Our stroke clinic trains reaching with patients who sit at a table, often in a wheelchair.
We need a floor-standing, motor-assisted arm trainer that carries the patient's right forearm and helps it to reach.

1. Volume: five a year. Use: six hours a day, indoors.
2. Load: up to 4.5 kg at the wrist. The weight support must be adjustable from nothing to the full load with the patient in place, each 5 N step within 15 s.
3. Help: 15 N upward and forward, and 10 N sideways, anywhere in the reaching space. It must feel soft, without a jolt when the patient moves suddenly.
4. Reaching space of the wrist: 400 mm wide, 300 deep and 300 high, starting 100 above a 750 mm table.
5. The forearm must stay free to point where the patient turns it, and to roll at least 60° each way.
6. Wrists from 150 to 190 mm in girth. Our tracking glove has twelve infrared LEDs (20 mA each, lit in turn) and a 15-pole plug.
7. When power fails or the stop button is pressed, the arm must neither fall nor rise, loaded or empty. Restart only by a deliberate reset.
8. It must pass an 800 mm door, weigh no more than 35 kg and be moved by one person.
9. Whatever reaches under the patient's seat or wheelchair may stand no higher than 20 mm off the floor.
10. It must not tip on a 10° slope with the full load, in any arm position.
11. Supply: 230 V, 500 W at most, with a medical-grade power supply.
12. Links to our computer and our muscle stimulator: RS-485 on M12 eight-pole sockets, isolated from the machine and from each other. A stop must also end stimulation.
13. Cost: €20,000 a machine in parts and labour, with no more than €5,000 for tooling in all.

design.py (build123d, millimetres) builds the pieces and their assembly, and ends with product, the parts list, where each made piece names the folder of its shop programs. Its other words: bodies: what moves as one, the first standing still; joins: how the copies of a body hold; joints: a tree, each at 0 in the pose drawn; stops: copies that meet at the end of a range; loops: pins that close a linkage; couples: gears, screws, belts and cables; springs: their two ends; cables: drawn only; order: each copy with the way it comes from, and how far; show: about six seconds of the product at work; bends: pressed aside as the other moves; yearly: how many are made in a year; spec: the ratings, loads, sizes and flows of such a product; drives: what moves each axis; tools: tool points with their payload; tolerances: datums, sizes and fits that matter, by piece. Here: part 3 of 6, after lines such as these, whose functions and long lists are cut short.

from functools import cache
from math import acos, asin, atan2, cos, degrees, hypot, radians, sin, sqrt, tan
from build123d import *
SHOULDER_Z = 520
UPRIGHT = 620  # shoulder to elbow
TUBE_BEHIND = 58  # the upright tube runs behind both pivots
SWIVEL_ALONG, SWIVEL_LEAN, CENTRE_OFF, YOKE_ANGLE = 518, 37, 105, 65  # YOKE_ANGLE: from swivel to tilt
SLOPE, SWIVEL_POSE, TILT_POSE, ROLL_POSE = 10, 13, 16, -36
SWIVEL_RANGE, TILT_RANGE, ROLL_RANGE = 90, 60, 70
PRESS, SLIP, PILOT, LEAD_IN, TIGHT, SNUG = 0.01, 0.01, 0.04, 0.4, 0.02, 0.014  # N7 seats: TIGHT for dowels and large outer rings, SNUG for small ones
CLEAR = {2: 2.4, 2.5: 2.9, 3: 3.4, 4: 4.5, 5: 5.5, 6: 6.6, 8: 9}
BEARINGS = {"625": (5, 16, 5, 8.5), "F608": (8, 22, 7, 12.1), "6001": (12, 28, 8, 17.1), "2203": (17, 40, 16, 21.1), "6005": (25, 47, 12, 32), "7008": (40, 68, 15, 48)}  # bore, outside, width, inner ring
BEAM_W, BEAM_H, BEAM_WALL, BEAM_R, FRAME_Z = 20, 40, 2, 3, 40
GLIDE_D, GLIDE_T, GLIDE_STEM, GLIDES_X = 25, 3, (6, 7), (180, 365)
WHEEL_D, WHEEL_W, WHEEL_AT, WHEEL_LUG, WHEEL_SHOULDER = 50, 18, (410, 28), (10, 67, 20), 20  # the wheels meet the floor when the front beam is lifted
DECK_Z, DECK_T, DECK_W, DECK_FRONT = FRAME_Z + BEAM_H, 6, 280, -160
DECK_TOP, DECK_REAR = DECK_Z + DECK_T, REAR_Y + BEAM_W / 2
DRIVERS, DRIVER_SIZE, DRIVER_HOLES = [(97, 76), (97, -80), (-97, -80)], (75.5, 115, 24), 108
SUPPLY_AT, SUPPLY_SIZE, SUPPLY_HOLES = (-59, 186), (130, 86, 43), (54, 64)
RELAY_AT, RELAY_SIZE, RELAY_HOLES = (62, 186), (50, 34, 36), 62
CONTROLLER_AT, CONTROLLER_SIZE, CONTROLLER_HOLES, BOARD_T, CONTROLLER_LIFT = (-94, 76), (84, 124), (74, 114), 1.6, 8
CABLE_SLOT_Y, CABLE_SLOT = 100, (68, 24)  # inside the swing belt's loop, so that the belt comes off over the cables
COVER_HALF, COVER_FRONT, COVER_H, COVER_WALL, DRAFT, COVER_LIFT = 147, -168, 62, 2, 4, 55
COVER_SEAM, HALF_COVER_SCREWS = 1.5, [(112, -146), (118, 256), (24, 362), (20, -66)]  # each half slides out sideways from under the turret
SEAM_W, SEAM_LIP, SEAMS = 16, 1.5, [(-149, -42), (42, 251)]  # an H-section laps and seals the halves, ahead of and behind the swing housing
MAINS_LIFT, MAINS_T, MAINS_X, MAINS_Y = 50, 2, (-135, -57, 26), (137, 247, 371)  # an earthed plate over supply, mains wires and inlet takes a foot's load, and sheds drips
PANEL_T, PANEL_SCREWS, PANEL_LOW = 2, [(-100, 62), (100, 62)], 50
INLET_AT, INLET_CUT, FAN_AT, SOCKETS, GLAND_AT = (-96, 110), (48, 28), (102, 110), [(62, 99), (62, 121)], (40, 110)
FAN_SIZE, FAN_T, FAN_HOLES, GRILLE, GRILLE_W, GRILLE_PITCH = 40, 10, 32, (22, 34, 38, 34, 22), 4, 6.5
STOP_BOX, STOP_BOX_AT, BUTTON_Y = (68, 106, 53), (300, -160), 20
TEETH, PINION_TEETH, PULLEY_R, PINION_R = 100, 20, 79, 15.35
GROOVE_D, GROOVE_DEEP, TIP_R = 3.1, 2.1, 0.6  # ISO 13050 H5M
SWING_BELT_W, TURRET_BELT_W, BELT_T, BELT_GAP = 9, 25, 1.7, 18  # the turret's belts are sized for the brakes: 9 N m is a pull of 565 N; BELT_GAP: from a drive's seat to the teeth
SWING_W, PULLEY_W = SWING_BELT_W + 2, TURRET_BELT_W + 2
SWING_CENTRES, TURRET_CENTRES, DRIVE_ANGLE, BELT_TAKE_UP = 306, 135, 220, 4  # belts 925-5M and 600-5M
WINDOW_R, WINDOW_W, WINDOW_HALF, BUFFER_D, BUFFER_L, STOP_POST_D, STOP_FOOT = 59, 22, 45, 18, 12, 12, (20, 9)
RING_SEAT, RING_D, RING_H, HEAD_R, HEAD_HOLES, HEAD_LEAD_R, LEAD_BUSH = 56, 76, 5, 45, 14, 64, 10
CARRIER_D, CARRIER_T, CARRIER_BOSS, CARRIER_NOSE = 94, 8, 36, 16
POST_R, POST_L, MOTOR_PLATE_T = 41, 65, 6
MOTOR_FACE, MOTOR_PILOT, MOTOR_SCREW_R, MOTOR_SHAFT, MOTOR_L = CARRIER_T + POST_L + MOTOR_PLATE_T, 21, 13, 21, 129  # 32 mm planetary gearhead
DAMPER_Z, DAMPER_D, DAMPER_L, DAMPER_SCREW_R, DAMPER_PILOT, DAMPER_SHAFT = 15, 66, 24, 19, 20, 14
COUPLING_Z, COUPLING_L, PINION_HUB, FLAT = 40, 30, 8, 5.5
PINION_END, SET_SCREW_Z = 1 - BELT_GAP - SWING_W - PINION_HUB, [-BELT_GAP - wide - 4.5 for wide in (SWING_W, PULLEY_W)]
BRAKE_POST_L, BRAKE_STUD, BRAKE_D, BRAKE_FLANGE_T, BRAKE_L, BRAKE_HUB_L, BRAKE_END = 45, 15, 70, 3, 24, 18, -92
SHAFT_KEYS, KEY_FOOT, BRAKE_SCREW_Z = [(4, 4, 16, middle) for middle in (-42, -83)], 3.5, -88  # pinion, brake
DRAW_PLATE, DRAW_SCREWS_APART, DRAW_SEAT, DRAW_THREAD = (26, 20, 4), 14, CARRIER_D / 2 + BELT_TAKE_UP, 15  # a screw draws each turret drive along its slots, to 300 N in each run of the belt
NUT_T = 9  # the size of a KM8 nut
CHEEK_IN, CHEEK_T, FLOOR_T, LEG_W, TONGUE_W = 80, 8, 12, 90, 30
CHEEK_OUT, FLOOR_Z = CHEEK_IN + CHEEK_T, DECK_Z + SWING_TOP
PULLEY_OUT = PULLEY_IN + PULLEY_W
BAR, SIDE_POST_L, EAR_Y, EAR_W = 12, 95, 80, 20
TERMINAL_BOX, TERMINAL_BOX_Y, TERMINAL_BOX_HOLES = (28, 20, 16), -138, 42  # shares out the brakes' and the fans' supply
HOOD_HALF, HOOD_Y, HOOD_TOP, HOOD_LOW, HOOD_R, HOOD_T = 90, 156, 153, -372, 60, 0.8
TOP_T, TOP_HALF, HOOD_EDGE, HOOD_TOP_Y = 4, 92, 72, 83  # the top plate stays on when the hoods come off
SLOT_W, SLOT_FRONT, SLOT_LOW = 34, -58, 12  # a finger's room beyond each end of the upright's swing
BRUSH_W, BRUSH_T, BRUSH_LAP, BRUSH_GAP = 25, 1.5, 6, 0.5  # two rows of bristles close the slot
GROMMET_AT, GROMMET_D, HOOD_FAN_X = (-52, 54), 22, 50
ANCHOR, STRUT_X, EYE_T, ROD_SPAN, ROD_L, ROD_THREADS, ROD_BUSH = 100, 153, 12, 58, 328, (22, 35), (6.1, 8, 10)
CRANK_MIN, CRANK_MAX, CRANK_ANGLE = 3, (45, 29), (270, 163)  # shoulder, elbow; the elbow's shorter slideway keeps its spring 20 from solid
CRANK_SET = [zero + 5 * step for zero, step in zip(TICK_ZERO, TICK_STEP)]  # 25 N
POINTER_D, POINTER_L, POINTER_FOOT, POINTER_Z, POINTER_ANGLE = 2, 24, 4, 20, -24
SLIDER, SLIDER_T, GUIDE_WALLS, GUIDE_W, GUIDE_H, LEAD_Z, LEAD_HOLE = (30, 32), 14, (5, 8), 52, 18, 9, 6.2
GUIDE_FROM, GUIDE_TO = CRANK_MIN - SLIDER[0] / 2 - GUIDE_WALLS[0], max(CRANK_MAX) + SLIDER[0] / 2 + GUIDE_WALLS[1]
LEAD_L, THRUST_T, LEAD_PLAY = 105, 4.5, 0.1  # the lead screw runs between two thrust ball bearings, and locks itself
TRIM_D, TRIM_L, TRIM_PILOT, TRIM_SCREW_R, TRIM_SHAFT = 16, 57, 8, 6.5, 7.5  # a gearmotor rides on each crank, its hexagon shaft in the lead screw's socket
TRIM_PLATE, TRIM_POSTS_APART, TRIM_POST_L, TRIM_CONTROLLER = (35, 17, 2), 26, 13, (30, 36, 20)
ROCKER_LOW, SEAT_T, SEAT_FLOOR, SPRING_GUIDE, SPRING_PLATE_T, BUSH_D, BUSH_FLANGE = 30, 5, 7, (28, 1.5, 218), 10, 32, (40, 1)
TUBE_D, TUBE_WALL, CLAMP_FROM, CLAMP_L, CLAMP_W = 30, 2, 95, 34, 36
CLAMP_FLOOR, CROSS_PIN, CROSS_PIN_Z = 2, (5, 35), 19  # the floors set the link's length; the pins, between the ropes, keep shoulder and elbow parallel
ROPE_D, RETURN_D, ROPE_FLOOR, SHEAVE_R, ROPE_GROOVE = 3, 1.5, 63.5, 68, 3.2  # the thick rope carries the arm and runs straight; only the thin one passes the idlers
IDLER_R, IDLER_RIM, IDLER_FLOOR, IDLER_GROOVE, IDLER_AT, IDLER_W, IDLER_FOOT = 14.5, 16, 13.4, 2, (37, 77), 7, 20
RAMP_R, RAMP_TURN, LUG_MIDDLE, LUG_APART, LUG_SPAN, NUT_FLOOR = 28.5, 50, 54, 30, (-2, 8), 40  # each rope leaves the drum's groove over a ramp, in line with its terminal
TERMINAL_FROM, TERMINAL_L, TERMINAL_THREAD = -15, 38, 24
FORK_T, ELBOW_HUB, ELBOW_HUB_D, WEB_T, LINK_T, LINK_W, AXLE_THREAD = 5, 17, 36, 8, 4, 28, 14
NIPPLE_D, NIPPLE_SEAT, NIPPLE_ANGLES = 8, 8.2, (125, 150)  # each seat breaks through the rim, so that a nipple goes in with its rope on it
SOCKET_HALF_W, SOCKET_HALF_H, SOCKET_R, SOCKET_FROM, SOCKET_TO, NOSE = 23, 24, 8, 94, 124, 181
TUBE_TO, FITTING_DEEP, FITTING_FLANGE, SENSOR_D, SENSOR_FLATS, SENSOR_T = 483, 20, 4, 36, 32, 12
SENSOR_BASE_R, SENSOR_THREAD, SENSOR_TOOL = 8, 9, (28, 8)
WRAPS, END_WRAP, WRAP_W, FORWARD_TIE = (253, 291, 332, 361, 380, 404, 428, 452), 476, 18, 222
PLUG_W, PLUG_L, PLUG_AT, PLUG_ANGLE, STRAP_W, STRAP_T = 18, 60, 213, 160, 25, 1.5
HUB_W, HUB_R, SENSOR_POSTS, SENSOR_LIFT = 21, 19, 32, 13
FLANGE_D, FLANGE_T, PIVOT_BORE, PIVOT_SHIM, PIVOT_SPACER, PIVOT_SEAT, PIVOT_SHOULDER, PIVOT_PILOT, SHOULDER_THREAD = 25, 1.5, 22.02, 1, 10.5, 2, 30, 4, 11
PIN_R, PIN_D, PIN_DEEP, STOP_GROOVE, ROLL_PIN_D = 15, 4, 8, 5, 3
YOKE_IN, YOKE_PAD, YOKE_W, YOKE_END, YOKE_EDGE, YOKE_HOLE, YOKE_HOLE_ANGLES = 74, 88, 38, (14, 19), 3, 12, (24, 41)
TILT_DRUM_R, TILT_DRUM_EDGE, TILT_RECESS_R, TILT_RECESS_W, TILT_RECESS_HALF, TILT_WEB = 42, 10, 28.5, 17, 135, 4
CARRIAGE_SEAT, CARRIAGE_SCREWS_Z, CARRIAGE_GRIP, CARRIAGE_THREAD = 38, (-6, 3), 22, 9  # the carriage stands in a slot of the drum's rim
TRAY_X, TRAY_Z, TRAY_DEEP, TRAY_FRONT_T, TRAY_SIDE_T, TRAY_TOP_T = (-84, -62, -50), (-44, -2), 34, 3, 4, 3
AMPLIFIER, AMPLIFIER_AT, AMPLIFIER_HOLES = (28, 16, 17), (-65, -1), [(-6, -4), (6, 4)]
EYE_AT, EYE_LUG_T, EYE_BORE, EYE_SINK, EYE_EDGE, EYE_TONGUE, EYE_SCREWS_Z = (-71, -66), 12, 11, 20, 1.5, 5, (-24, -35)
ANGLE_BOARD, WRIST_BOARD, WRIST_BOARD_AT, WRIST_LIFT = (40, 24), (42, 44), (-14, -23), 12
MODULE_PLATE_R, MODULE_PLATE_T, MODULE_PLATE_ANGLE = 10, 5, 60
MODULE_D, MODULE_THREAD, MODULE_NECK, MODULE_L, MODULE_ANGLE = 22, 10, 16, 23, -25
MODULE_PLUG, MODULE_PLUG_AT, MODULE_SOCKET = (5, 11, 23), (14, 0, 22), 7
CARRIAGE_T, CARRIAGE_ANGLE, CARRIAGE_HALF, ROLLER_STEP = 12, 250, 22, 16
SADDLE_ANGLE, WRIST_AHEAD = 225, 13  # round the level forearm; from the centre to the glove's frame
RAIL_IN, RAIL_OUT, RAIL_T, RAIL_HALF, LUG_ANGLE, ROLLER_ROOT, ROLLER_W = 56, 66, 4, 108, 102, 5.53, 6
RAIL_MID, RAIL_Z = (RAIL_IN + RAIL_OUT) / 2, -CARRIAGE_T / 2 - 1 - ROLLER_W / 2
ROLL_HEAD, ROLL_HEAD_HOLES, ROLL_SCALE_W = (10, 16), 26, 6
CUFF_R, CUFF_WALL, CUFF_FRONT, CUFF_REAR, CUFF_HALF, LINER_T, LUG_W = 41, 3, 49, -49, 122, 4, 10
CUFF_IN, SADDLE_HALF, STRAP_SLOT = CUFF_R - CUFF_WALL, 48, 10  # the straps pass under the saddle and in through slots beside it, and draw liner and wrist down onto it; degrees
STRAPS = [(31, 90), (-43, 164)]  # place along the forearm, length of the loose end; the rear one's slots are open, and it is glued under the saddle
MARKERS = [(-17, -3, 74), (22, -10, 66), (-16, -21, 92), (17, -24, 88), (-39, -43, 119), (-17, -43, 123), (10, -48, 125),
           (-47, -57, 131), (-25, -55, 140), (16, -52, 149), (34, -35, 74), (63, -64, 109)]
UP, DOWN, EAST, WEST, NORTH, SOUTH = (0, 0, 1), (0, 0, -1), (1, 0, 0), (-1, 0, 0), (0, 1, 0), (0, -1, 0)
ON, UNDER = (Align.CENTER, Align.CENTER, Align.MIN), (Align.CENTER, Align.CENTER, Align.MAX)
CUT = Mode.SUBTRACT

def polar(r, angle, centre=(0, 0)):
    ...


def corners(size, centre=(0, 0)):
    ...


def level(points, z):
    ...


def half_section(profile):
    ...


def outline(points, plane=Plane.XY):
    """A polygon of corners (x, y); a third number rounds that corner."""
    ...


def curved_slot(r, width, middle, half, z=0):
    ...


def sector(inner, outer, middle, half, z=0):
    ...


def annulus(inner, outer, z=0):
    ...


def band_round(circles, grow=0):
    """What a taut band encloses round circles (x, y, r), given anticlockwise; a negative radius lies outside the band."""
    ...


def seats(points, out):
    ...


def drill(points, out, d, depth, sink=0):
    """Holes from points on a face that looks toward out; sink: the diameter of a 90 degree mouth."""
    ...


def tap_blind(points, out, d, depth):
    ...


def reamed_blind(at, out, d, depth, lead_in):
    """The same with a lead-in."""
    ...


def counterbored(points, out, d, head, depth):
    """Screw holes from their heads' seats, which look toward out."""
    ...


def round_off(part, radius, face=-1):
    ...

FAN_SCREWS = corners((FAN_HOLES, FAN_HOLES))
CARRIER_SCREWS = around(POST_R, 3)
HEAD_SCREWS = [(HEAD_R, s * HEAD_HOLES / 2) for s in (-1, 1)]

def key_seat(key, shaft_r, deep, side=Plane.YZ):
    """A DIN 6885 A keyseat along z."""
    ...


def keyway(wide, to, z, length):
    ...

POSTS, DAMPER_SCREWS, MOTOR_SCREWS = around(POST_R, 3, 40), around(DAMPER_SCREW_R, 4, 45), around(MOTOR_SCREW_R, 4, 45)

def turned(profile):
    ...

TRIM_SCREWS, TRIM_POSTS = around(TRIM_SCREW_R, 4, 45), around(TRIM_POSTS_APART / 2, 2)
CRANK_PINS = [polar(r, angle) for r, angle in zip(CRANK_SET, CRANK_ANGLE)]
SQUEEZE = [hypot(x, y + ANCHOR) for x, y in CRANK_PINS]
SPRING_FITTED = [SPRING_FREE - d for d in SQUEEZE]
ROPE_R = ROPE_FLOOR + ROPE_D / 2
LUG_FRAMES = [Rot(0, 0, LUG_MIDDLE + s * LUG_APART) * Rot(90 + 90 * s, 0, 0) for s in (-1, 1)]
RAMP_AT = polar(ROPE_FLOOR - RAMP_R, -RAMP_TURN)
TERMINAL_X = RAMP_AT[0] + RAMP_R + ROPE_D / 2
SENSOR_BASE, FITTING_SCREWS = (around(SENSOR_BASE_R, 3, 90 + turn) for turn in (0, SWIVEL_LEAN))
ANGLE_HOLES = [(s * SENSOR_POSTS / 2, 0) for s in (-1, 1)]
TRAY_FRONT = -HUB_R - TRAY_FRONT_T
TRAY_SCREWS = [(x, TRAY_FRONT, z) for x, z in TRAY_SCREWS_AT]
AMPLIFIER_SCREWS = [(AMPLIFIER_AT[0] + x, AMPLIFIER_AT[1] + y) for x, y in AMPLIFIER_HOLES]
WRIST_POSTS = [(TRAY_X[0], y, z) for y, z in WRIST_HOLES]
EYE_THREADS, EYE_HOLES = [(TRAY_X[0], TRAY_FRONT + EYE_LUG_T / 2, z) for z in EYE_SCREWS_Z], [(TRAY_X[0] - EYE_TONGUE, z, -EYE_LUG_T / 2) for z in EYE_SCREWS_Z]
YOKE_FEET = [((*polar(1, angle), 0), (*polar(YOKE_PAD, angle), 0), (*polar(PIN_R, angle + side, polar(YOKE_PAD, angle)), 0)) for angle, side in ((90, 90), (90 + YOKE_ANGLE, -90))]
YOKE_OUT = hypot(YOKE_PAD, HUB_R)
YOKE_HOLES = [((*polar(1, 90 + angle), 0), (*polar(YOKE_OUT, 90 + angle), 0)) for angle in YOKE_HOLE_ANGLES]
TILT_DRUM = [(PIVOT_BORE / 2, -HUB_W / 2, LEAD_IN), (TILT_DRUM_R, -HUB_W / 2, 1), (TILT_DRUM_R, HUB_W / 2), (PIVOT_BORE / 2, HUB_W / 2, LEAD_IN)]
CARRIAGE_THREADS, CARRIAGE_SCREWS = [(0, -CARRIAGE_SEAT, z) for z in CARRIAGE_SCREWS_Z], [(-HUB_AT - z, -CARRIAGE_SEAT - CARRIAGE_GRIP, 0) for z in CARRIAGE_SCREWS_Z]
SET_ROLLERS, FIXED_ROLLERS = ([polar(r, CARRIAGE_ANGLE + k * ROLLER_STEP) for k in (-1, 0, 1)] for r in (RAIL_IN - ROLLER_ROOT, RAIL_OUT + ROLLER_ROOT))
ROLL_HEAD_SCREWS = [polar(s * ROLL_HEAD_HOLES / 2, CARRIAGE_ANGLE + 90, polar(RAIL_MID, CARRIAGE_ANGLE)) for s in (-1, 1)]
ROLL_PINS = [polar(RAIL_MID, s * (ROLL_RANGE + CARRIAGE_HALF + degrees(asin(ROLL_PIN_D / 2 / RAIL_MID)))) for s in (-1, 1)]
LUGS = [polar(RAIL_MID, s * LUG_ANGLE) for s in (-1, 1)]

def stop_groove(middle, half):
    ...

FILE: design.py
def make_board_tray():
    (left, toe, right), (low, top), front = TRAY_X, TRAY_Z, Plane.XZ.offset(-TRAY_FRONT)
    inner, under = left + TRAY_SIDE_T, top - TRAY_TOP_T
    with BuildPart() as part:
        extrude(outline([(left, low, 4), (toe, low, 6), (right, top, 1), (left, top, 5)], front), TRAY_DEEP, dir=NORTH)
        extrude(outline([(inner, low), (right, low), (right, under), (inner, under, 5.5)], front.offset(-TRAY_FRONT_T)), TRAY_DEEP, dir=NORTH, mode=CUT)
        drill(TRAY_SCREWS, SOUTH, CLEAR[4], TRAY_FRONT_T)
        drill(level(AMPLIFIER_SCREWS, top), UP, CLEAR[3], TRAY_TOP_T)
        drill(WRIST_POSTS, WEST, 2.5, TRAY_SIDE_T)
        drill(EYE_THREADS, WEST, 3, TRAY_SIDE_T)
    return part.part


def make_calibration_eye():
    side, low, top = TRAY_X[0], TRAY_Z[0] - 0.5, EYE_SCREWS_Z[0] + 7
    with BuildPart() as part:
        extrude(outline([(side, top, 1), (side - EYE_TONGUE, top, 3), (side - EYE_TONGUE, -79, 13), (-58, -86, 15), (-51, -57, 14), (-66, low, 12), (side, low, 3.2)]), EYE_LUG_T, dir=DOWN)
        round_off(part, EYE_EDGE)
        drill([(*EYE_AT, 0)], UP, EYE_BORE, EYE_LUG_T, EYE_SINK)
        drill(EYE_HOLES, WEST, CLEAR[3], EYE_TONGUE)
    return part.part


def make_module_plate():
    with BuildPart() as part:
        extrude(band_round([(*ANGLE_HOLES[1], 4), (0, 0, MODULE_PLATE_R), (*ANGLE_HOLES[0], 4), (0, 0, MODULE_PLATE_R)]), MODULE_PLATE_T)
        drill(level(ANGLE_HOLES, 0), DOWN, CLEAR[2.5], MODULE_PLATE_T)
        drill([(0, 0, 0)], DOWN, MODULE_THREAD, MODULE_PLATE_T)
    return part.part


def make_yoke():
    with BuildPart() as part:
        with BuildSketch() as plan:
            add(sector(YOKE_IN, YOKE_OUT, 90 + YOKE_ANGLE / 2, YOKE_ANGLE))
            for turn, end, side in ((0, YOKE_END[0], Align.MIN), (YOKE_ANGLE, -YOKE_END[1], Align.MAX)):
                with Locations(Rot(0, 0, turn) * Pos(0, YOKE_PAD)):
                    Rectangle(2 * YOKE_PAD, YOKE_PAD, align=(Align.CENTER, Align.MIN), mode=CUT)
                with Locations(Rot(0, 0, turn) * Pos(end, 0)):
                    Rectangle(YOKE_PAD, YOKE_PAD, align=(side, Align.MIN), mode=CUT)
            fillet(plan.vertices().sort_by(Axis((0, 0, 0), (*polar(1, 90 + YOKE_ANGLE / 2), 0)))[:4], YOKE_EDGE + 1)
        extrude(amount=YOKE_W / 2, both=True)
        for face in (0, -1):
            round_off(part, YOKE_EDGE, face)
        for out, pivot, pin in YOKE_FEET:
            reamed_blind(pivot, out, 8, PIVOT_PILOT, LEAD_IN)
            drill([pivot], out, 6, YOKE_OUT - YOKE_IN)
            reamed_blind(pin, out, PIN_D - TIGHT, PIN_DEEP, 0.2)
        for out, at in YOKE_HOLES:
            drill([at], out, YOKE_HOLE, YOKE_OUT - YOKE_IN + 1)
    return part.part


def make_tilt_drum():
    with BuildPart() as part:
        revolve(half_section(TILT_DRUM), Axis.Z)
        round_off(part, TILT_DRUM_EDGE)
        extrude(curved_slot(TILT_RECESS_R, TILT_RECESS_W, 90, TILT_RECESS_HALF, -HUB_W / 2), HUB_W - TILT_WEB, dir=UP, mode=CUT)
        stop_groove(90, TILT_RANGE)
        with Locations((0, -CARRIAGE_SEAT)):
            Box(CARRIAGE_T + PILOT, HUB_W, HUB_W, align=(Align.CENTER, Align.MAX, Align.CENTER), mode=CUT)
        tap_blind(CARRIAGE_THREADS, SOUTH, 4, CARRIAGE_THREAD)
        tap_blind(level(ANGLE_HOLES, HUB_W / 2), UP, 2.5, 7)
    return part.part


def make_carriage():
    inner, neck, outer = CUFF_R + 3, RAIL_OUT + 3, RAIL_OUT + 14
    near = CARRIAGE_ANGLE - CARRIAGE_HALF
    bracket = outline([polar(RAIL_MID, near), (*polar(neck, near), 3.5), (-76, -48, 20), (-YOKE_PAD, -CARRIAGE_SEAT, 4), (-128, -CARRIAGE_SEAT, 5), (-130, -50, 10), (-110, -81, 6), (-66, -71, 40),
                       polar(outer, CARRIAGE_ANGLE + 10)])
    with BuildPart() as part:
        with BuildSketch():
            add([sector(inner, outer, CARRIAGE_ANGLE, CARRIAGE_HALF), bracket])
            with Locations(Rot(0, 0, CARRIAGE_ANGLE) * Pos(RAIL_MID, 0)):
                RectangleRounded(ROLL_HEAD[0] + 0.6, ROLL_HEAD[1] + 0.6, 3.2, mode=CUT)
        extrude(amount=CARRIAGE_T / 2, both=True)
        drill(level(FIXED_ROLLERS, CARRIAGE_T / 2), UP, 4, CARRIAGE_T)
        drill(level(SET_ROLLERS, CARRIAGE_T / 2), UP, CLEAR[4], CARRIAGE_T)
        drill(level(ROLL_HEAD_SCREWS, CARRIAGE_T / 2), UP, 3, CARRIAGE_T)
        counterbored(CARRIAGE_SCREWS, SOUTH, 4, 8, CARRIAGE_GRIP)
    return part.part


V_EDGE = 1.5
ROLL_RING = [(RAIL_IN, -RAIL_T / 2, V_EDGE), (RAIL_OUT, -RAIL_T / 2, V_EDGE), (RAIL_OUT, RAIL_T / 2, V_EDGE), (RAIL_IN, RAIL_T / 2, V_EDGE)]


def make_roll_ring():
    with BuildPart() as part:
        revolve(half_section(ROLL_RING).rotate(Axis.Z, -RAIL_HALF), Axis.Z, 2 * RAIL_HALF)
        drill(level(ROLL_PINS, RAIL_T / 2), UP, ROLL_PIN_D - TIGHT, RAIL_T)
        drill(level(LUGS, RAIL_T / 2), UP, CLEAR[3], RAIL_T)
    return part.part


def make_cuff_shell():
    seat = RAIL_Z - RAIL_T / 2
    with BuildPart() as part:
        extrude(sector(CUFF_IN, CUFF_R, 0, SADDLE_HALF + STRAP_SLOT, CUFF_REAR), CUFF_FRONT - CUFF_REAR, dir=UP)
        for side in (-1, 1):
            wing = sector(CUFF_IN + STRAP_T, CUFF_R + STRAP_T, side * (CUFF_HALF + SADDLE_HALF) / 2, (CUFF_HALF - SADDLE_HALF) / 2, CUFF_REAR)
            extrude(wing, CUFF_FRONT - CUFF_REAR, dir=UP)
            for along, _ in STRAPS:
                extrude(sector(CUFF_IN - 1, CUFF_R + 3, side * (SADDLE_HALF + STRAP_SLOT / 2), STRAP_SLOT / 2, along), STRAP_W / 2 + 0.5, both=True, mode=CUT)
            lug = [(CUFF_R - 1, seat), (RAIL_OUT, seat), (RAIL_OUT, seat - 4), (CUFF_R - 1, seat - 30)]
            extrude(outline(lug, Plane.XZ.rotated((0, 0, side * LUG_ANGLE))), LUG_W / 2, both=True)
        drill(level(LUGS, seat), UP, 4, 5)
    return part.part


LINER_HALF, LINER_REAR, LINER_FRONT = 178, -62, 46  # glued to the saddle only: on a thin wrist its ends overlap


def make_cuff_liner():
    with BuildPart() as part:
        extrude(sector(CUFF_IN - LINER_T, CUFF_IN, 0, LINER_HALF, LINER_REAR), LINER_FRONT - LINER_REAR, dir=UP)
    return part.part


# ---------------------------------------------------------------- standard parts

SCREWS = {
    "Rail bolt": ("ISO4762", 6, 55), "Swing housing screw": ("ISO4762", 6, 16), "Turret screw": ("ISO4762", 5, 20), "Cheek screw": ("ISO4762", 6, 20), "Housing screw": ("ISO4762", 6, 16),
    "Pulley screw": ("ISO4762", 5, 12), "Guide screw": ("ISO7380", 5, 25), "Hub screw": ("ISO10642", 8, 20), "Carrier screw": ("ISO4762", 5, 16), "Post screw": ("ISO4762", 5, 16),
    "Motor screw": ("ISO7380", 3, 10), "Damper screw": ("ISO10642", 4, 12), "Set screw": ("ISO4026", 4, 5), "Read head screw": ("ISO4762", 3, 10), "Elbow head screw": ("ISO10642", 3, 10),
    "Driver screw": ("ISO7380", 4, 8), "Earth screw": ("ISO7380", 4, 8), "Supply screw": ("ISO4762", 3, 10), "Controller screw": ("ISO7380", 3, 6), "Guard screw": ("ISO7380", 4, 8),
    "Base cover screw": ("ISO7380", 4, 8), "Hood screw": ("ISO7380", 4, 8), "Side cover screw": ("ISO7380", 4, 8), "Panel screw": ("TAPPING", 4.2, 13), "Drive cover screw": ("TAPPING", 2.9, 13),
    "Fan screw": ("ISO7380", 3, 20), "Clamp screw": ("ISO4762", 6, 45), "Fork bolt": ("ISO4762", 6, 55), "Idler screw": ("ISO4762", 5, 30), "Idler bolt": ("ISO4762", 5, 50),
    "Pivot screw": ("ISO7380", 6, 20), "Shell screw": ("ISO7380", 3, 6), "Disc screw": ("ISO10642", 3, 10), "Link bolt": ("ISO4762", 4, 20),
    "Sensor screw": ("ISO4762", 3, 16), "Head screw": ("ISO4762", 3, 30), "Module screw": ("ISO4762", 2.5, 10), "Eye screw": ("ISO7380", 3, 10), "Angle board screw": ("ISO4762", 2.5, 6), "Wrist board screw": ("ISO4762", 2.5, 6),
    "Roller screw": ("ISO4762", 4, 16), "Roll head screw": ("ISO4762", 3, 10), "Cuff screw": ("ISO4762", 3, 8), "Eye bearing screw": ("ISO4762", 5, 10),
    "Seat screw": ("ISO4762", 6, 16), "Lid screw": ("TAPPING", 2.2, 6.5), "Marker board screw": ("TAPPING", 2.2, 6.5),
    "Stop post screw": ("ISO4762", 8, 16), "Top plate screw": ("ISO10642", 4, 12), "Roller bolt": ("ISO4762", 4, 25), "Bond screw": ("ISO7380", 4, 10), "Hood top screw": ("ISO7380", 4, 6),
    "Brake screw": ("ISO4762", 5, 10), "Terminal box screw": ("ISO7380", 4, 8), "Rope guard screw": ("ISO7380", 4, 8), "Guard lid screw": ("TAPPING", 2.9, 13),
    "Mains cover screw": ("ISO7380", 4, 8), "Draw plate screw": ("ISO7380", 4, 12), "Draw screw": ("ISO4762", 4, 20), "Trim motor screw": ("ISO4762", 2, 6), "Trim plate screw": ("ISO4762", 3, 8),
    "Trim controller screw": ("ISO7380", 4, 8), "Drum stop screw": ("ISO4762", 8, 20), "Tray screw": ("ISO7380", 4, 12), "Amplifier screw": ("ISO7380", 3, 8), "Carriage screw": ("ISO4762", 4, 30),
    "Stub screw": ("ISO4762", 8, 30),
}
NUTS = {"Foot nut": ("ISO4035", 10, 16, 5), "Rail nut": ("ISO10511", 6, 10, 7), "Fork nut": ("ISO10511", 6, 10, 7), "Rod nut": ("ISO4032", 6, 10, 5.2), "Idler nut": ("ISO4035", 5, 8, 2.7),
        "Terminal nut": ("ISO4032", 6, 10, 5.2), "Terminal locknut": ("ISO4035", 6, 10, 3), "Link nut": ("ISO4032", 4, 7, 3.2), "Lead screw nut": ("ISO10511", 6, 10, 7),
        "Roller nut": ("ISO10511", 4, 7, 5), "Bond nut": ("ISO4032", 4, 7, 3.2), "Fan nut": ("ISO10511", 3, 5.5, 4)}
DOWELS = {"Cheek dowel": (5, 20), "Pulley dowel": (4, 12), "Link dowel": (6, 16), "Clamp dowel": (6, 16), "Tube pin": (3, 32), "Gimbal stop pin": (PIN_D, 16), "Roll stop pin": (ROLL_PIN_D, 10),
          "Fitting pin": (3, 28), "Upright pin": CROSS_PIN, "Pointer": (POINTER_D, POINTER_L)}
SPACERS = {"Drive post": (5, POST_L, 8), "Cover post": (4, COVER_LIFT, 7), "Side post": (4, SIDE_POST_L, 7), "Controller post": (3, CONTROLLER_LIFT, 5.5),
           "Angle board post": (2.5, SENSOR_LIFT, 5), "Wrist board post": (2.5, WRIST_LIFT, 5), "Mains cover post": (4, MAINS_LIFT, 7), "Trim post": (3, TRIM_POST_L, 5.5)}

RINGS = {"Carrier washer": (5.3, 10, 1), "Eye washer": (5.3, 15, 1.2), "Pinion shim": (12, 17, 1), "Pinion spacer": (12, 16, CARRIER_NOSE - 8), "Axle shim": (12, 17, 1), "Pivot shim": (8, 12, PIVOT_SHIM), "Pivot spacer": (8, 12, PIVOT_SPACER), "Roller shim": (4, 8, 1),
         "Idler spacer": (5.2, 8, CLAMP_W / 2 - 2.5), "Lead bush": (7, LEAD_BUSH + 0.4, DECK_T), "Magnet": (0, 6, 2.5),
         "Buffer": (STOP_POST_D - 0.4, BUFFER_D, BUFFER_L), "Rail sleeve": (6.6, 10, BEAM_H - BEAM_WALL), "Pivot washer": (8, 12, PIVOT_SEAT), "Rod bush": ROD_BUSH}


def socket_key(across, z, deep):
    with BuildSketch(Plane.XY.offset(z)) as hexagon:
        RegularPolygon(across / 2, 6, major_radius=False)
    extrude(hexagon.sketch, deep, dir=DOWN, mode=CUT)


def hexagon(across, height, z=0):
    with BuildSketch(Plane.XY.offset(z)) as section:
        RegularPolygon(across / 2, 6, major_radius=False)
    extrude(section.sketch, height)


@cache
def make_screw(standard, d, length):
    key = {2: 1.5, 2.5: 2, 3: 2.5, 4: 3, 5: 4, 6: 5, 8: 6}.get(d)
    head = {"ISO4762": {2: 3.8, 2.5: 4.5, 3: 5.5, 4: 7, 5: 8.5, 6: 10, 8: 13}, "ISO7380": {3: 5.7, 4: 7.6, 5: 9.5, 6: 10.5}, "TAPPING": {2.2: 4.2, 2.9: 5.5, 4.2: 8}}.get(standard, {}).get(d)
    with BuildPart() as part:
        revolve(half_section([(0, -length), (d / 2, -length, 0.1 * d), (d / 2, 0), (0, 0)]), Axis.Z)
        if standard == "ISO4762":
            revolve(half_section([(0, 0), (head / 2, 0), (head / 2, d, 0.09 * d), (0, d)]), Axis.Z)
            socket_key(key, d, 0.55 * d)
        elif standard == "ISO7380":
            revolve(half_section([(0, 0), (head / 2, 0), (head / 2, 0.08 * d), (0.44 * head, 0.24 * d), (0.35 * head, 0.42 * d), (0.22 * head, 0.55 * d), (0, 0.55 * d)]), Axis.Z)
            socket_key(0.6 * d, 0.55 * d, 0.33 * d)
        elif standard == "ISO10642":
            Cone(d / 2, 1.12 * d, 0.62 * d, align=UNDER)
            socket_key(0.62 * d, 0, 0.44 * d)
        elif standard == "ISO4026":
            socket_key(d / 2, 0, d / 2)
        else:
            revolve(half_section([(0, 0), (head / 2, 0), (head / 2, 0.83 * d, 0.33 * d), (0, 0.83 * d)]), Axis.Z)
            with Locations(Pos(0, 0, 0.83 * d), Pos(0, 0, 0.83 * d) * Rot(0, 0, 90)):
                Box(d, 0.2 * d, 0.4 * d, align=UNDER, mode=CUT)
    return part.part


@cache
def make_nut(d, across, height):
    with BuildPart() as part:
        hexagon(across, height)
        Cylinder(d / 2, height, align=ON, mode=CUT)
    return part.part


@cache
def make_dowel(d, length):
    return turned([(0, 0), (d / 2, 0, 0.1 * d), (d / 2, length, 0.1 * d), (0, length)])


@cache
def make_spacer(d, length, across, stud=None):
    with BuildPart() as part:
        hexagon(across, length)
        Cylinder(d / 2, stud or d + 2, align=UNDER)
        drill([(0, 0, length)], UP, d, min(2.4 * d, length - 2))
    return part.part


@cache
def make_ring(inside, outside, height):
    return turned([(inside / 2, 0), (outside / 2, 0), (outside / 2, height), (inside / 2, height)])


def make_inner_ring(number):
    d, _, wide, shoulder = BEARINGS[number]
    return make_ring(d, shoulder, wide)


@cache
def make_outer_ring(number):
    _, d, wide, shoulder = BEARINGS[number]
    rim = [(d / 2, wide - FLANGE_T), (FLANGE_D / 2, wide - FLANGE_T), (FLANGE_D / 2, wide)] if number == "F608" else [(d / 2, wide, 0.3)]
    return turned([(shoulder / 2 + 0.1, 0), (d / 2, 0, 0.3), *rim, (shoulder / 2 + 0.1, wide)])


def standard(name):
    if name in SCREWS:
        return make_screw(*SCREWS[name])
    if name in NUTS:
        return make_nut(*NUTS[name][1:])
    if name in DOWELS:
        return make_dowel(*DOWELS[name])
    return make_spacer(*SPACERS[name]) if name in SPACERS else make_ring(*RINGS[name])


def make_key(key, inner):
    with BuildPart() as part:
        extrude(key_seat(key, inner, 0), key[1])
    return part.part


def make_locknut():
    with BuildPart() as part:
        revolve(half_section([(20, 0), (29, 0, 3), (29, NUT_T), (20, NUT_T)]), Axis.Z)
        with PolarLocations(29, 4):
            Box(5, 6, NUT_T, align=ON, mode=CUT)
    return part.part


def make_shoulder_screw(span):
    tip = -span - SHOULDER_THREAD
    with BuildPart() as part:
        revolve(half_section([(0, tip), (3, tip, 0.6), (3, -span), (3.99, -span), (3.99, 0), (6.5, 0), (6.5, 5.5, 0.4), (0, 5.5)]), Axis.Z)
        socket_key(4, 5.5, 3)
    return part.part


def make_levelling_foot():
    return turned([(0, 0), (22.5, 0), (22.5, 5), (12, 14), (7.5, 14), (7.5, 21), (5, 21), (5, FRAME_Z + 34, 1), (0, FRAME_Z + 34)])


def make_glide():
    r, high = GLIDE_STEM[0] / 2 + 0.04, GLIDE_STEM[1]  # over the stem's ribs
    return turned([(0, -GLIDE_T), (GLIDE_D / 2, -GLIDE_T, 1), (GLIDE_D / 2, 0), (r, 0), (r, high, 0.6), (0, high)])


def make_transport_wheel():
    half = [(WHEEL_D / 2, WHEEL_W / 2, 2), (WHEEL_D / 2 - 5, WHEEL_W / 2), (WHEEL_D / 2 - 6, 3), (9, 3), (8, WHEEL_SHOULDER / 2 - 0.2), (4.1, WHEEL_SHOULDER / 2 - 0.2)]
    return turned([(r, -z, *edge) for r, z, *edge in half[::-1]] + half)


def make_bush():
    r, (flange, t) = SPRING_GUIDE[0] / 2 + 0.08, BUSH_FLANGE
    return turned([(r, -t, 0.5), (flange / 2, -t), (flange / 2, 0), (BUSH_D / 2, 0), (BUSH_D / 2, SPRING_PLATE_T - t, 0.5), (r, SPRING_PLATE_T - t, 0.5)])


def make_insert():
    return turned([(1.5, -4), (2, -4), (2, 0), (1.5, 0)])


# ---------------------------------------------------------------- bought units

def make_gearmotor():
    with BuildPart() as part:
        revolve(half_section([(4.05, -2), (MOTOR_PILOT / 2 - 0.01, -2, 0.3), (MOTOR_PILOT / 2 - 0.01, 0), (16, 0, 0.5), (16, 43, 0.5), (15, 43), (15, MOTOR_L, 1.5), (0, MOTOR_L), (0, 12.2), (4.05, 12.2)]), Axis.Z)
        drill(level(MOTOR_SCREWS, 0), DOWN, 3, 6)
    return part.part


def make_gearmotor_shaft():
    return turned([(0, -MOTOR_SHAFT), (4, -MOTOR_SHAFT, 0.5), (4, 12), (0, 12)])


def make_trim_motor():
    r, pilot = TRIM_D / 2, TRIM_PILOT / 2 - 0.05
    with BuildPart() as part:
        revolve(half_section([(3.05, -1), (pilot, -1, 0.2), (pilot, 0), (r, 0), (r, TRIM_L, 0.8), (0, TRIM_L), (0, 8.2), (3.05, 8.2)]), Axis.Z)
        drill(level(TRIM_SCREWS, 0), DOWN, 2, 5)
    return part.part


def make_trim_motor_shaft():
    with BuildPart() as part:
        revolve(half_section([(0, -2), (3, -2), (3, 8), (0, 8)]), Axis.Z)
        hexagon(4.9, TRIM_SHAFT, -TRIM_SHAFT)
    return part.part


def make_thrust_ring():
    return make_ring(6.1, 12, THRUST_T / 2 - 0.02)  # each with half of the balls' room


def make_damper_case():
    with BuildPart() as part:
        revolve(half_section([(0, 2.5), (DAMPER_PILOT / 2, 2.5), (DAMPER_PILOT / 2, 0, 0.3), (DAMPER_D / 2, 0, 1.5), (DAMPER_D / 2, DAMPER_L - 4, 1.5), (13, DAMPER_L - 4), (13, DAMPER_L, 1),
                              (5.05, DAMPER_L), (5.05, 5.8), (0, 5.8)]), Axis.Z)
        drill(level(DAMPER_SCREWS, 0), DOWN, 4, 9)
    return part.part


def make_damper_rotor():
    return turned([(0, 6), (5, 6), (5, DAMPER_L + DAMPER_SHAFT, 0.5), (0, DAMPER_L + DAMPER_SHAFT)])


def make_coupling():
    spider = [(12.5, 10), (11.5, 10), (11.5, 11), (12.5, 11), (12.5, 19), (11.5, 19), (11.5, 20), (12.5, 20)]  # jaws and spider are drawn as one ring
    return turned([(5, 0, 0.3), (12.5, 0, 0.5), *spider, (12.5, COUPLING_L, 0.5), (4, COUPLING_L, 0.3), (4, 15), (5, 15)])


def make_pinion(k):
    """For the swing drive's flat, or with a keyway for a turret drive; the teeth are plain slots."""
    top, wide = -BELT_GAP, (SWING_W, PULLEY_W)[k]
    low = top - wide
    with BuildPart() as part:
        revolve(half_section([(6, top + 1), (17.5, top + 1), (17.5, top), (PINION_R, top), (PINION_R, low), (17.5, low), (17.5, low - 1), (11, low - 1), (11, low - PINION_HUB, 0.5), (6, low - PINION_HUB)]), Axis.Z)
        with BuildSketch(Plane.XY.offset(low)):
            with PolarLocations(PINION_R, PINION_TEETH):
                SlotOverall(2 * GROOVE_DEEP, GROOVE_D)
        extrude(amount=wide, mode=CUT)
        drill([(*polar(11, 90 * k), SET_SCREW_Z[k])], (EAST, NORTH)[k], 4, 8)
        if k:
            keyway(SHAFT_KEYS[0][0], 7.8, low - PINION_HUB, wide + PINION_HUB + 1)
    return part.part


BRAKE_SEAT = -CHEEK_T - 1 - BRAKE_POST_L
BRAKE_FACE = BRAKE_SEAT - BRAKE_L


def make_brake_magnet():
    flange = BRAKE_SEAT - BRAKE_FLANGE_T
    with BuildPart() as part:
        revolve(half_section([(14, BRAKE_SEAT), (CARRIER_D / 2, BRAKE_SEAT), (CARRIER_D / 2, flange), (BRAKE_D / 2, flange), (BRAKE_D / 2, BRAKE_FACE, 0.5), (14, BRAKE_FACE)]), Axis.Z)
        drill(level(CARRIER_SCREWS, BRAKE_SEAT), UP, CLEAR[5], BRAKE_FLANGE_T)
    return part.part


def make_brake_armature():
    face, hub = BRAKE_FACE - 0.3, BRAKE_END + BRAKE_HUB_L  # the air gap is set with a feeler gauge
    with BuildPart() as part:
        revolve(half_section([(6, hub, 0.5), (12, hub), (12, face), (BRAKE_D / 2, face), (BRAKE_D / 2, BRAKE_FACE - 5, 1), (12, BRAKE_FACE - 5), (12, BRAKE_END, 0.5), (6, BRAKE_END)]), Axis.Z)
        keyway(SHAFT_KEYS[1][0], 7.8, BRAKE_END, BRAKE_HUB_L)
        drill([(0, 12, BRAKE_SCREW_Z)], NORTH, 4, 8)
    return part.part


def band(circles, inner, outer, wide):
    with BuildPart() as part:
        extrude(band_round(circles, outer), wide / 2, both=True)
        extrude(band_round(circles, inner), wide / 2, both=True, mode=CUT)
    return part.part


def make_belt(centres, wide):
    # the teeth are left off
    return band([(0, 0, PINION_R), (centres, 0, PULLEY_R)], 0, BELT_T, wide)


def make_rope():
    # the two ropes, each with a nipple at the elbow and a terminal at the drum, are drawn as one closed loop
    (y, z), thin = IDLER_AT, ROPE_FLOOR + RETURN_D / 2
    with BuildPart() as part:
        add(band([(0, 0, thin), (0, UPRIGHT, thin), (y, UPRIGHT - z, -IDLER_R), (y, z, -IDLER_R)], -RETURN_D / 2, RETURN_D / 2, RETURN_D))
        with BuildSketch():
            with Locations((ROPE_R, UPRIGHT / 2)):
                Rectangle(ROPE_D, UPRIGHT)
            for centre, turn in (((0, 0), -45), ((0, UPRIGHT), NIPPLE_ANGLES[0] + SLOPE)):
                with Locations(centre):
                    add(sector(ROPE_FLOOR, ROPE_FLOOR + ROPE_D, turn / 2, abs(turn) / 2))
        extrude(amount=ROPE_D / 2, both=True)
    return part.part


def make_rope_nipple():
    with BuildPart() as part:
        with Locations((ROPE_R, 0)):
            Cylinder(NIPPLE_D / 2, WEB_T)
        extrude(annulus(ROPE_FLOOR - 0.1, ROPE_FLOOR + ROPE_D + 0.1), ROPE_GROOVE / 2, both=True, mode=CUT)
    return part.part


def make_rope_terminal(d):
    """In its lug's frame, with the end of its rope as far as the drum's groove."""
    with BuildPart() as part:
        with BuildSketch():
            with Locations(RAMP_AT):
                add(sector(RAMP_R, RAMP_R + d, -RAMP_TURN / 2, RAMP_TURN / 2))
            with Locations((RAMP_AT[0] + RAMP_R, RAMP_AT[1])):
                Rectangle(d, TERMINAL_FROM - RAMP_AT[1] + 1, align=(Align.MIN, Align.MIN))
            Circle(ROPE_FLOOR - 0.1, mode=Mode.INTERSECT)
        extrude(amount=d / 2, both=True)
        with Locations(Pos(TERMINAL_X, TERMINAL_FROM) * Rot(-90, 0, 0)):
            add(turned([(0, 0), (3, 0, 0.5), (3, TERMINAL_L, 0.6), (0, TERMINAL_L)]))
    return part.part


def make_encoder_ring():
    return make_ring(RING_SEAT + 0.06, RING_D, RING_H)


def make_read_head():
    with BuildPart() as part:
        with Locations((HEAD_R, 0)):
            Box(13, 22, 9, align=ON)
        drill(level(HEAD_SCREWS, 9), UP, CLEAR[3], 9)
        drill(level(HEAD_SCREWS, 9), UP, 6, 3.5)
    return part.part


def make_elbow_ring():
    return make_ring(ELBOW_HUB_D + 0.06, 43, 5)


def make_elbow_read_head():
    with BuildPart() as part:
        Box(11, 22, 5.5, align=ON)
        drill([(0, s * 7, 5.5) for s in (-1, 1)], UP, CLEAR[3], 5.5, 6.72)
    return part.part


def flanged_box(size, span, along):
    """A case with two screw lugs, span apart along x (0) or y (1)."""
    lugs = [(s * span / 2 * (1 - along), s * span / 2 * along) for s in (-1, 1)]
    with BuildPart() as part:
        Box(size[0], size[1] - 18 * along, size[2], align=ON)
        fillet(part.edges().filter_by(Axis.Z), 2)
        with BuildSketch():
            SlotCenterToCenter(span, 10, rotation=90 * along)
        extrude(amount=2)
        drill(level(lugs, 2), UP, CLEAR[4], 2)
    return part.part


def make_servo_driver():
    return flanged_box(DRIVER_SIZE, DRIVER_HOLES, 1)


def make_power_relay():
    return flanged_box(RELAY_SIZE, RELAY_HOLES, 0)


def make_terminal_box():
    return flanged_box(TERMINAL_BOX, TERMINAL_BOX_HOLES, 0)


def make_trim_controller():
    return flanged_box(TRIM_CONTROLLER, TERMINAL_BOX_HOLES, 0)


def make_power_supply():
    with BuildPart() as part:
        Box(*SUPPLY_SIZE, align=ON)
        drill(level(corners(SUPPLY_HOLES), 0), DOWN, 3, 6)
        with Locations((0, 0, SUPPLY_SIZE[2])):
            with GridLocations(8, 0, 12, 1):
                Box(4, 60, 1, align=UNDER, mode=CUT)
    return part.part


def make_mains_inlet():
    wide, high = INLET_CUT
    with BuildPart() as part:
        Box(wide + 4, high + 4, 3, align=ON)
        Box(wide - 0.2, high - 0.2, 30, align=UNDER)
        extrude(outline([(-high / 2 - 0.4, -PANEL_T - 0.05), (high / 2 + 0.4, -PANEL_T - 0.05), (high / 2 - 0.2, -7), (0.2 - high / 2, -7)], Plane.YZ), 5, both=True)
        extrude(outline([(-21, -9), (3, -9), (3, 4), (-2, 9), (-16, 9), (-21, 4)], Plane.XY.offset(3)), 14, dir=DOWN, mode=CUT)
        with Locations((14, 0, 3)):
            Box(10, 18, 3, align=ON)
    return part.part


def make_fan():
    with BuildPart() as part:
        with BuildSketch():
            RectangleRounded(FAN_SIZE, FAN_SIZE, 3)
            Circle(18.5, mode=CUT)
            Circle(9)
            Rectangle(38, 2)
            Rectangle(2, 38)
        extrude(amount=FAN_T)
        drill(level(FAN_SCREWS, FAN_T), UP, CLEAR[3], FAN_T)
    return part.part


def make_data_socket():
    return turned([(0, -14), (6, -14, 0.5), (6, 0), (8.5, 0), (8.5, 3), (6, 3), (6, 12, 0.5), (4, 12), (4, 4), (0, 4)])


def make_ring_terminal():
    with BuildPart() as part:
        with BuildSketch():
            Circle(4.5)
            Rectangle(14, 4, align=(Align.MIN, Align.CENTER))
            Circle(2.15, mode=CUT)
        extrude(amount=2)
    return part.part


def make_gland():
    with BuildPart() as part:
        hexagon(15, 4)
        revolve(half_section([(0, -8), (6, -8, 0.5), (6, 6), (7.5, 6), (7.5, 19, 3), (0, 19)]), Axis.Z)
        drill([(0, 0, 19)], UP, STOP_CABLE + 0.2, 27)
    return part.part


def make_stop_box():
    with BuildPart() as part:
        with BuildSketch():
            RectangleRounded(*STOP_BOX[:2], 6)
        extrude(amount=STOP_BOX[2])
        round_off(part, 3)
        with Locations(Pos(0, STOP_BOX[1] / 2, STOP_BOX[2] / 2) * Rot(-90, 0, 0)):
            Cylinder(9, 18, align=ON)  # its own cable gland
        drill([(0, s * BUTTON_Y, STOP_BOX[2]) for s in (-1, 1)], UP, 22, 14)
    return part.part


def make_stop_button():
    return turned([(0, -14), (11, -14, 0.8), (11, 0), (15, 0), (15, 8, 1), (9, 8), (9, 16), (20, 16), (20, 24), (14, 29), (0, 30)])


def make_reset_button():
    return turned([(0, -14), (11, -14, 0.8), (11, 0), (15, 0), (15, 10, 1), (11.5, 10), (11.5, 9), (0, 9)])


def make_top_brush():
    # the bristles are drawn as a sheet that gives way round the tube
    with BuildPart() as part:
        with BuildSketch():
            with Locations((BRUSH_GAP / 2, SLOT_FRONT - BRUSH_LAP)):
                Rectangle(BRUSH_W, TOP_HALF - SLOT_FRONT + BRUSH_LAP, align=(Align.MIN, Align.MIN))
            with Locations((0, TUBE_BEHIND)):
                Circle(TUBE_D / 2 + 0.1, mode=CUT)
        extrude(amount=BRUSH_T / 2, both=True)
    return part.part


def make_hood_brush():
    y, top, t, low, first = HOOD_Y, HOOD_TOP, BRUSH_T, SLOT_LOW - BRUSH_LAP, TOP_HALF + 1
    with BuildPart() as part:
        extrude(outline([(first, top), (y, top, HOOD_R), (y, low), (y - t, low), (y - t, top - t, HOOD_R - t), (first, top - t)], Plane.YZ), BRUSH_W / 2, both=True)
    return part.part


def make_seam_strip(start, end):
    half = [(SEAM_W / 2, -SEAM_LIP), (SEAM_W / 2, 0), (COVER_SEAM / 2, 0), (COVER_SEAM / 2, COVER_WALL), (SEAM_W / 2, COVER_WALL), (SEAM_W / 2 - 1, COVER_WALL + SEAM_LIP)]
    with BuildPart() as part:
        extrude(outline(half + [(-x, z) for x, z in half[::-1]], Plane.XZ.offset(-end)), end - start)
    return part.part


def make_grommet():
    r = GROMMET_D / 2
    return turned([(8, -TOP_T - 2), (r + 0.7, -TOP_T - 2, 0.5), (r + 0.7, -TOP_T), (r, -TOP_T), (r, 0), (r + 3, 0), (r + 3, 3, 1.5), (8, 3, 1)])


def make_slot_grommet():
    with BuildPart() as part:
        for grow, z, high, mode in ((0.7, -1.5, 1.5, Mode.ADD), (0, 0, DECK_T, Mode.ADD), (3, DECK_T, 1.5, Mode.ADD), (-1.5, -1.5, DECK_T + 3, CUT)):
            with BuildSketch(Plane.XY.offset(z)):
                RectangleRounded(CABLE_SLOT[0] + 2 * grow, CABLE_SLOT[1] + 2 * grow, 8 + grow)
            extrude(amount=high, mode=mode)
    return part.part


def make_force_sensor():
    r = SENSOR_D / 2
    with BuildPart() as part:
        revolve(half_section([(0, 0), (r, 0, 1), (r, 4), (r - 1, 4), (r - 1, 5), (r, 5), (r, SENSOR_T, 0.5), (0, SENSOR_T)]), Axis.Z)
        Box(SENSOR_D, SENSOR_FLATS, SENSOR_T, align=ON, mode=Mode.INTERSECT)
        drill(level(SENSOR_BASE, SENSOR_T), UP, CLEAR[3], SENSOR_T)
        drill(level(SENSOR_BASE, SENSOR_T), UP, 6, 4)
        drill(level(corners(SENSOR_TOOL), SENSOR_T), UP, 3, 6)
    return part.part


def make_force_amplifier():
    with BuildPart() as part:
        with BuildSketch():
            RectangleRounded(*AMPLIFIER[:2], 2)
        extrude(amount=AMPLIFIER[2])
        round_off(part, 1)
        drill(level(AMPLIFIER_HOLES, 0), DOWN, 3, 6)
    return part.part


def make_swivel_module():
    (x, _, floor), (thick, wide, _) = MODULE_PLUG_AT, MODULE_PLUG
    with BuildPart() as part:
        revolve(outline([(0, 0), (MODULE_THREAD / 2, 0), (MODULE_THREAD / 2, MODULE_NECK), (MODULE_D / 2, MODULE_NECK, 4), (MODULE_D / 2, MODULE_NECK + MODULE_L, 7), (0, MODULE_NECK + MODULE_L)], Plane.XZ), Axis.Z)
        with BuildSketch(Plane.XY.offset(floor - 3)):
            with Locations((x - 2, 0)):
                RectangleRounded(thick + 6.5, wide + 3, 2)
        extrude(amount=MODULE_SOCKET + 3)
        with Locations(MODULE_PLUG_AT):
            Box(thick + 0.1, wide + 0.1, MODULE_SOCKET, align=ON, mode=CUT)
        with Locations((x + thick / 2, 0, floor + 1)):
            Box(thick, 4.4, 3.05, align=ON, mode=CUT)  # the latch's window
    return part.part


def make_module_plug():
    thick, wide, length = MODULE_PLUG
    face = thick / 2
    with BuildPart() as part:
        Box(*MODULE_PLUG, align=ON)
        fillet(part.edges().filter_by(Axis.Z), 0.8)
        with Locations((face - 1, 0, 1.5)):
            Box(0.8, wide, length, align=(Align.MAX, Align.CENTER, Align.MIN), mode=CUT)  # frees the latch
        extrude(outline([(face, 1.5), (face + 0.6, 4), (face, 4)], Plane.XZ), 2, both=True)
        with Locations(*[(face, 0, z) for z in (10, 15, 20)]):
            Box(1.8, wide - 2, 3)
    return part.part


def make_inline_plug():
    with BuildPart() as part:
        Box(PLUG_W, PLUG_W, PLUG_L)
        fillet(part.edges().filter_by(Axis.Z), 2)
    return part.part


def make_roller():
    half = ROLLER_W / 2
    return turned([(2, -half), (6.5, -half, 0.3), (6.5, -1.5), (5, 0), (6.5, 1.5), (6.5, half, 0.3), (2, half)])


def make_roll_scale():
    with BuildPart() as part:
        extrude(sector(RAIL_MID - ROLL_SCALE_W / 2, RAIL_MID + ROLL_SCALE_W / 2, 0, ROLL_RANGE + 12), 1, dir=UP)
    return part.part


def make_roll_head():
    with BuildPart() as part:
        with BuildSketch():
            RectangleRounded(*ROLL_HEAD, 3)
        extrude(amount=-CARRIAGE_T - 0.5)
        with BuildSketch():
            SlotCenterToCenter(ROLL_HEAD_HOLES, 8, rotation=90)
        extrude(amount=3)
        drill([(0, s * ROLL_HEAD_HOLES / 2, 3) for s in (-1, 1)], UP, CLEAR[3], 3)
    return part.part


ARM_CABLE, MARKER_CABLE, STOP_CABLE = 5, 4, 5
LANE_CABLES = (MARKER_CABLE, ARM_CABLE, ARM_CABLE)
FORWARD_ANGLES, UPRIGHT_ANGLES = (PLUG_ANGLE, 292, 310), (155, 172, 190)
FORWARD_LANES, UPRIGHT_LANES = ([(*polar((TUBE_D + d) / 2 + 0.1, angle), d / 2 + 0.1) for d, angle in zip(LANE_CABLES, angles)] for angles in (FORWARD_ANGLES, UPRIGHT_ANGLES))
TUBE_ROUND = [(0, 0, TUBE_D / 2)]
END_LANE = (*polar((SENSOR_D + MARKER_CABLE) / 2 + 0.5, PLUG_ANGLE), MARKER_CABLE / 2 + 0.1)  # the markers' lead rises to pass the force sensor
FORWARD_BUNDLE, UPRIGHT_BUNDLE = TUBE_ROUND + FORWARD_LANES[:1] + TUBE_ROUND + FORWARD_LANES[1:], TUBE_ROUND + UPRIGHT_LANES
PLUG_BUNDLE = TUBE_ROUND + [(*polar(s * (PLUG_W / 2 - 2), PLUG_ANGLE + 90, polar(TUBE_D / 2 + PLUG_W - 2, PLUG_ANGLE)), 2) for s in (-1, 1)] + TUBE_ROUND + FORWARD_LANES[1:]
YOKE_LEAD, YOKE_TIE_ANGLE, YOKE_TIE_Z = 2.5, 0, -2  # the leads of tilt and roll are tied together on the tilt drum's rim
YOKE_BUNDLE = [(0, s * YOKE_LEAD / 2, YOKE_LEAD / 2) for s in (-1, 1)]


def make_cable_wrap(bundle):
    return band(bundle, 0, 0.8, WRAP_W)


def make_cable_tie(bundle):
    return band(bundle, 0, 1.3, 4.6)


def make_lead_tie():
    return band(YOKE_BUNDLE, 0, 1, 2.5)


def make_box_strap():
    x, y = SOCKET_HALF_W - SOCKET_R, SOCKET_HALF_H - SOCKET_R
    return band([(x, -y, SOCKET_R), (x, y, SOCKET_R), (-x, y, SOCKET_R), (-x, -y, SOCKET_R)], 0, STRAP_T, STRAP_W)


def make_buckle():
    with BuildPart() as part:
        with BuildSketch():
            RectangleRounded(11, STRAP_W - 3, 2)
            with Locations((-2.5, 0), (2.5, 0)):
                Rectangle(2.5, STRAP_W - 9, mode=CUT)
        extrude(amount=2.5)
    return part.part


def make_cuff_strap(tail):
    slot, hang = SADDLE_HALF + STRAP_SLOT / 2, CUFF_R + 3
    loose_end = [polar(CUFF_IN + 0.1, 22), (hang, -7), (hang, 4 - tail), (hang + STRAP_T, 4 - tail), (hang + STRAP_T, -7), polar(CUFF_IN + STRAP_T - 0.1, 24)]
    with BuildPart() as part:
        with BuildSketch():
            add(sector(CUFF_R, CUFF_R + STRAP_T, SADDLE_ANGLE, slot))
            add([sector(CUFF_IN, CUFF_R + STRAP_T, SADDLE_ANGLE + s * slot, 1.1) for s in (-1, 1)])
            add(sector(CUFF_IN, CUFF_IN + STRAP_T, SADDLE_ANGLE - 180, 180 - slot))
            add(outline(loose_end))
        extrude(amount=STRAP_W / 2, both=True)
    return part.part


def make_strap_loop(r):
    half = degrees(4 / r)
    with BuildPart() as part:
        extrude(sector(r, r + 2, 0, half), STRAP_W / 2 + 2, both=True)
        extrude(sector(r - 1, r + 3, 0, half / 4), STRAP_W / 2 - 1, both=True, mode=CUT)
    return part.part


# The hand in the glove's frame: across, up, forward. Palm: middle, half width, half thickness, droop. Fingers: root, knuckle, tip; radius.
PALM = [((0, 0, 31), 32.5, 32, 0), ((-5, -10, 47), 35, 31, 12), ((-10, -24, 66), 39, 25, 24), ((-13, -39, 88), 43, 20, 30), ((-15, -52, 114), 43, 15, 30), ((-12, -60, 132), 35, 9, 32)]
FINGERS = [([(-41, -47, 100), (-60, -66, 130), (-74, -90, 150)], 9), ([(-33, -53, 112), (-32, -73, 160), (-31, -109, 182)], 10.4), ([(-11, -53, 114), (-8, -71, 167), (-4, -106, 193)], 10.2),
           ([(10, -53, 113), (14, -71, 164), (16, -106, 187)], 10.4), ([(8, -27, 60), (44, -55, 93), (70, -91, 130)], 12.5)]
FINGER_TAPER = [(0, 1), (0.25, 1), (0.5, 1), (0.72, 0.96), (0.88, 0.9), (0.96, 0.72), (1, 0.35)]
MARKER_OUT, MARKER_D, SPLICE_AT, SPLICE_D = (0.1, 0.85, 0.5), 6, (-2, 17, 51), 9


def along_finger(joints, share_of_length):
    bone = Edge.make_spline([Vector(joint) for joint in joints])
    return Plane(bone @ share_of_length, x_dir=(bone % share_of_length).cross(Vector(NORTH)), z_dir=bone % share_of_length)


def make_glove():
    wrist = CUFF_IN - LINER_T + 0.3  # the liner squeezes it
    with BuildPart() as part:
        for middle, wide, thick, droop in PALM:
            with BuildSketch(Plane(middle, x_dir=EAST, z_dir=(0, *polar(1, 90 + droop)))):
                Ellipse(wide, thick)
        loft()
        revolve(half_section([(wrist - 2, 4), (wrist, 4), (wrist, 33), (0, 33), (0, 29), (wrist - 2, 29)]), Axis.Z)
        for joints, r in FINGERS:
            for at, size in FINGER_TAPER:
                with BuildSketch(along_finger(joints, at)):
                    Circle(r * size)
            loft()
        with Locations(*seats(MARKERS, MARKER_OUT)):
            Cylinder(MARKER_D / 2 + 0.05, 8, align=ON, mode=CUT)
        with Locations(*seats([SPLICE_AT], MARKER_OUT)):
            Cylinder(SPLICE_D / 2 + 0.05, 14, align=ON, mode=CUT)
    return part.part


def make_marker():
    return turned([(0, 0), (MARKER_D / 2, 0), (MARKER_D / 2, 3), (2.4, 4.2), (1.2, 5), (0, 5)])


def make_splice():
    return turned([(0, 0), (SPLICE_D / 2, 0), (SPLICE_D / 2, 8, 1), (0, 8)])


def make_thumb_tape():
    return make_ring(2 * FINGERS[-1][1], 2 * FINGERS[-1][1] + 3, 17)


def make_tape_flag():
    r = FINGERS[-1][1] + 1.5
    with BuildPart() as part:
        extrude(sector(r, r + 1, 180, 35, 11), 6, dir=UP)
        extrude(outline([(-r - 0.5, 11), (-50, 38), (-30, 38), (-25, 50), (-r - 3, 34)], Plane.XZ), 0.5, both=True)
    return part.part


# ---------------------------------------------------------------- frames in the pose

WORLD, DECK = Pos(0, 0, 0), Pos(0, 0, DECK_Z)
ACROSS, OVER = Plane.YZ.location, Rot(180, 0, 0)
SIDES = [Pos(0, 0, SHOULDER_Z) * Rot(0, 0, turn) * ACROSS for turn in (0, 180)]  # right: shoulder; left: elbow's drum
CRANKS = [side * Rot(0, 0, angle) for side, angle in zip(SIDES, CRANK_ANGLE)]
FACES = [crank * Pos(0, 0, PULLEY_OUT) for crank in CRANKS]
SLIDERS = [face * Pos(r, 0) for face, r in zip(FACES, CRANK_SET)]
LEAD_ENDS = [face * Plane((u, 0, LEAD_Z), x_dir=NORTH, z_dir=out).location for face in FACES for u, out in ((GUIDE_FROM, WEST), (GUIDE_TO, EAST))]
TRIMS = [end * Pos(0, 0, TRIM_POST_L + TRIM_PLATE[2]) for end in LEAD_ENDS[::2]]
ROCKERS = [side * Pos(0, -ANCHOR, STRUT_X) * Rot(0, 0, degrees(atan2(-x, y + ANCHOR))) for side, (x, y) in zip(SIDES, CRANK_PINS)]
CROSSHEADS = [rocker * Pos(0, d) for rocker, d in zip(ROCKERS, SQUEEZE)]
SEATS = [rocker * Pos(0, -ROCKER_LOW) * Rot(90, 0, 0) for rocker in ROCKERS]
PLATES = [seat * Pos(0, 0, SEAT_T + length + BUSH_FLANGE[1]) for seat, length in zip(SEATS, SPRING_FITTED)]
DRIVES = [Pos(0, SWING_CENTRES, DECK_TOP) * Rot(0, 0, 270)] + [side * Rot(0, 0, DRIVE_ANGLE) * Pos(TURRET_CENTRES, 0, CHEEK_IN) * Rot(0, 180, 0) for side in SIDES]

READ_HEADS = [DECK * OVER] + [side * Pos(0, 0, CHEEK_OUT) * Rot(0, 0, 90) for side in SIDES]
DRAW_PLATES = [drive * Plane((-DRAW_SEAT, 0, 0), x_dir=SOUTH, z_dir=WEST).location for drive in DRIVES[1:]]
DRUM = CRANKS[1] * Rot(0, 0, 90)
ROPE_ENDS = [DRUM * frame for frame in LUG_FRAMES]
FLOOR, HOOD = Pos(0, 0, FLOOR_Z), Pos(0, 0, SHOULDER_Z)
PANEL = Pos(0, DECK_REAR + PANEL_T, 0) * Rot(90, 0, 0)
TOP = HOOD * Pos(0, 0, HOOD_TOP)
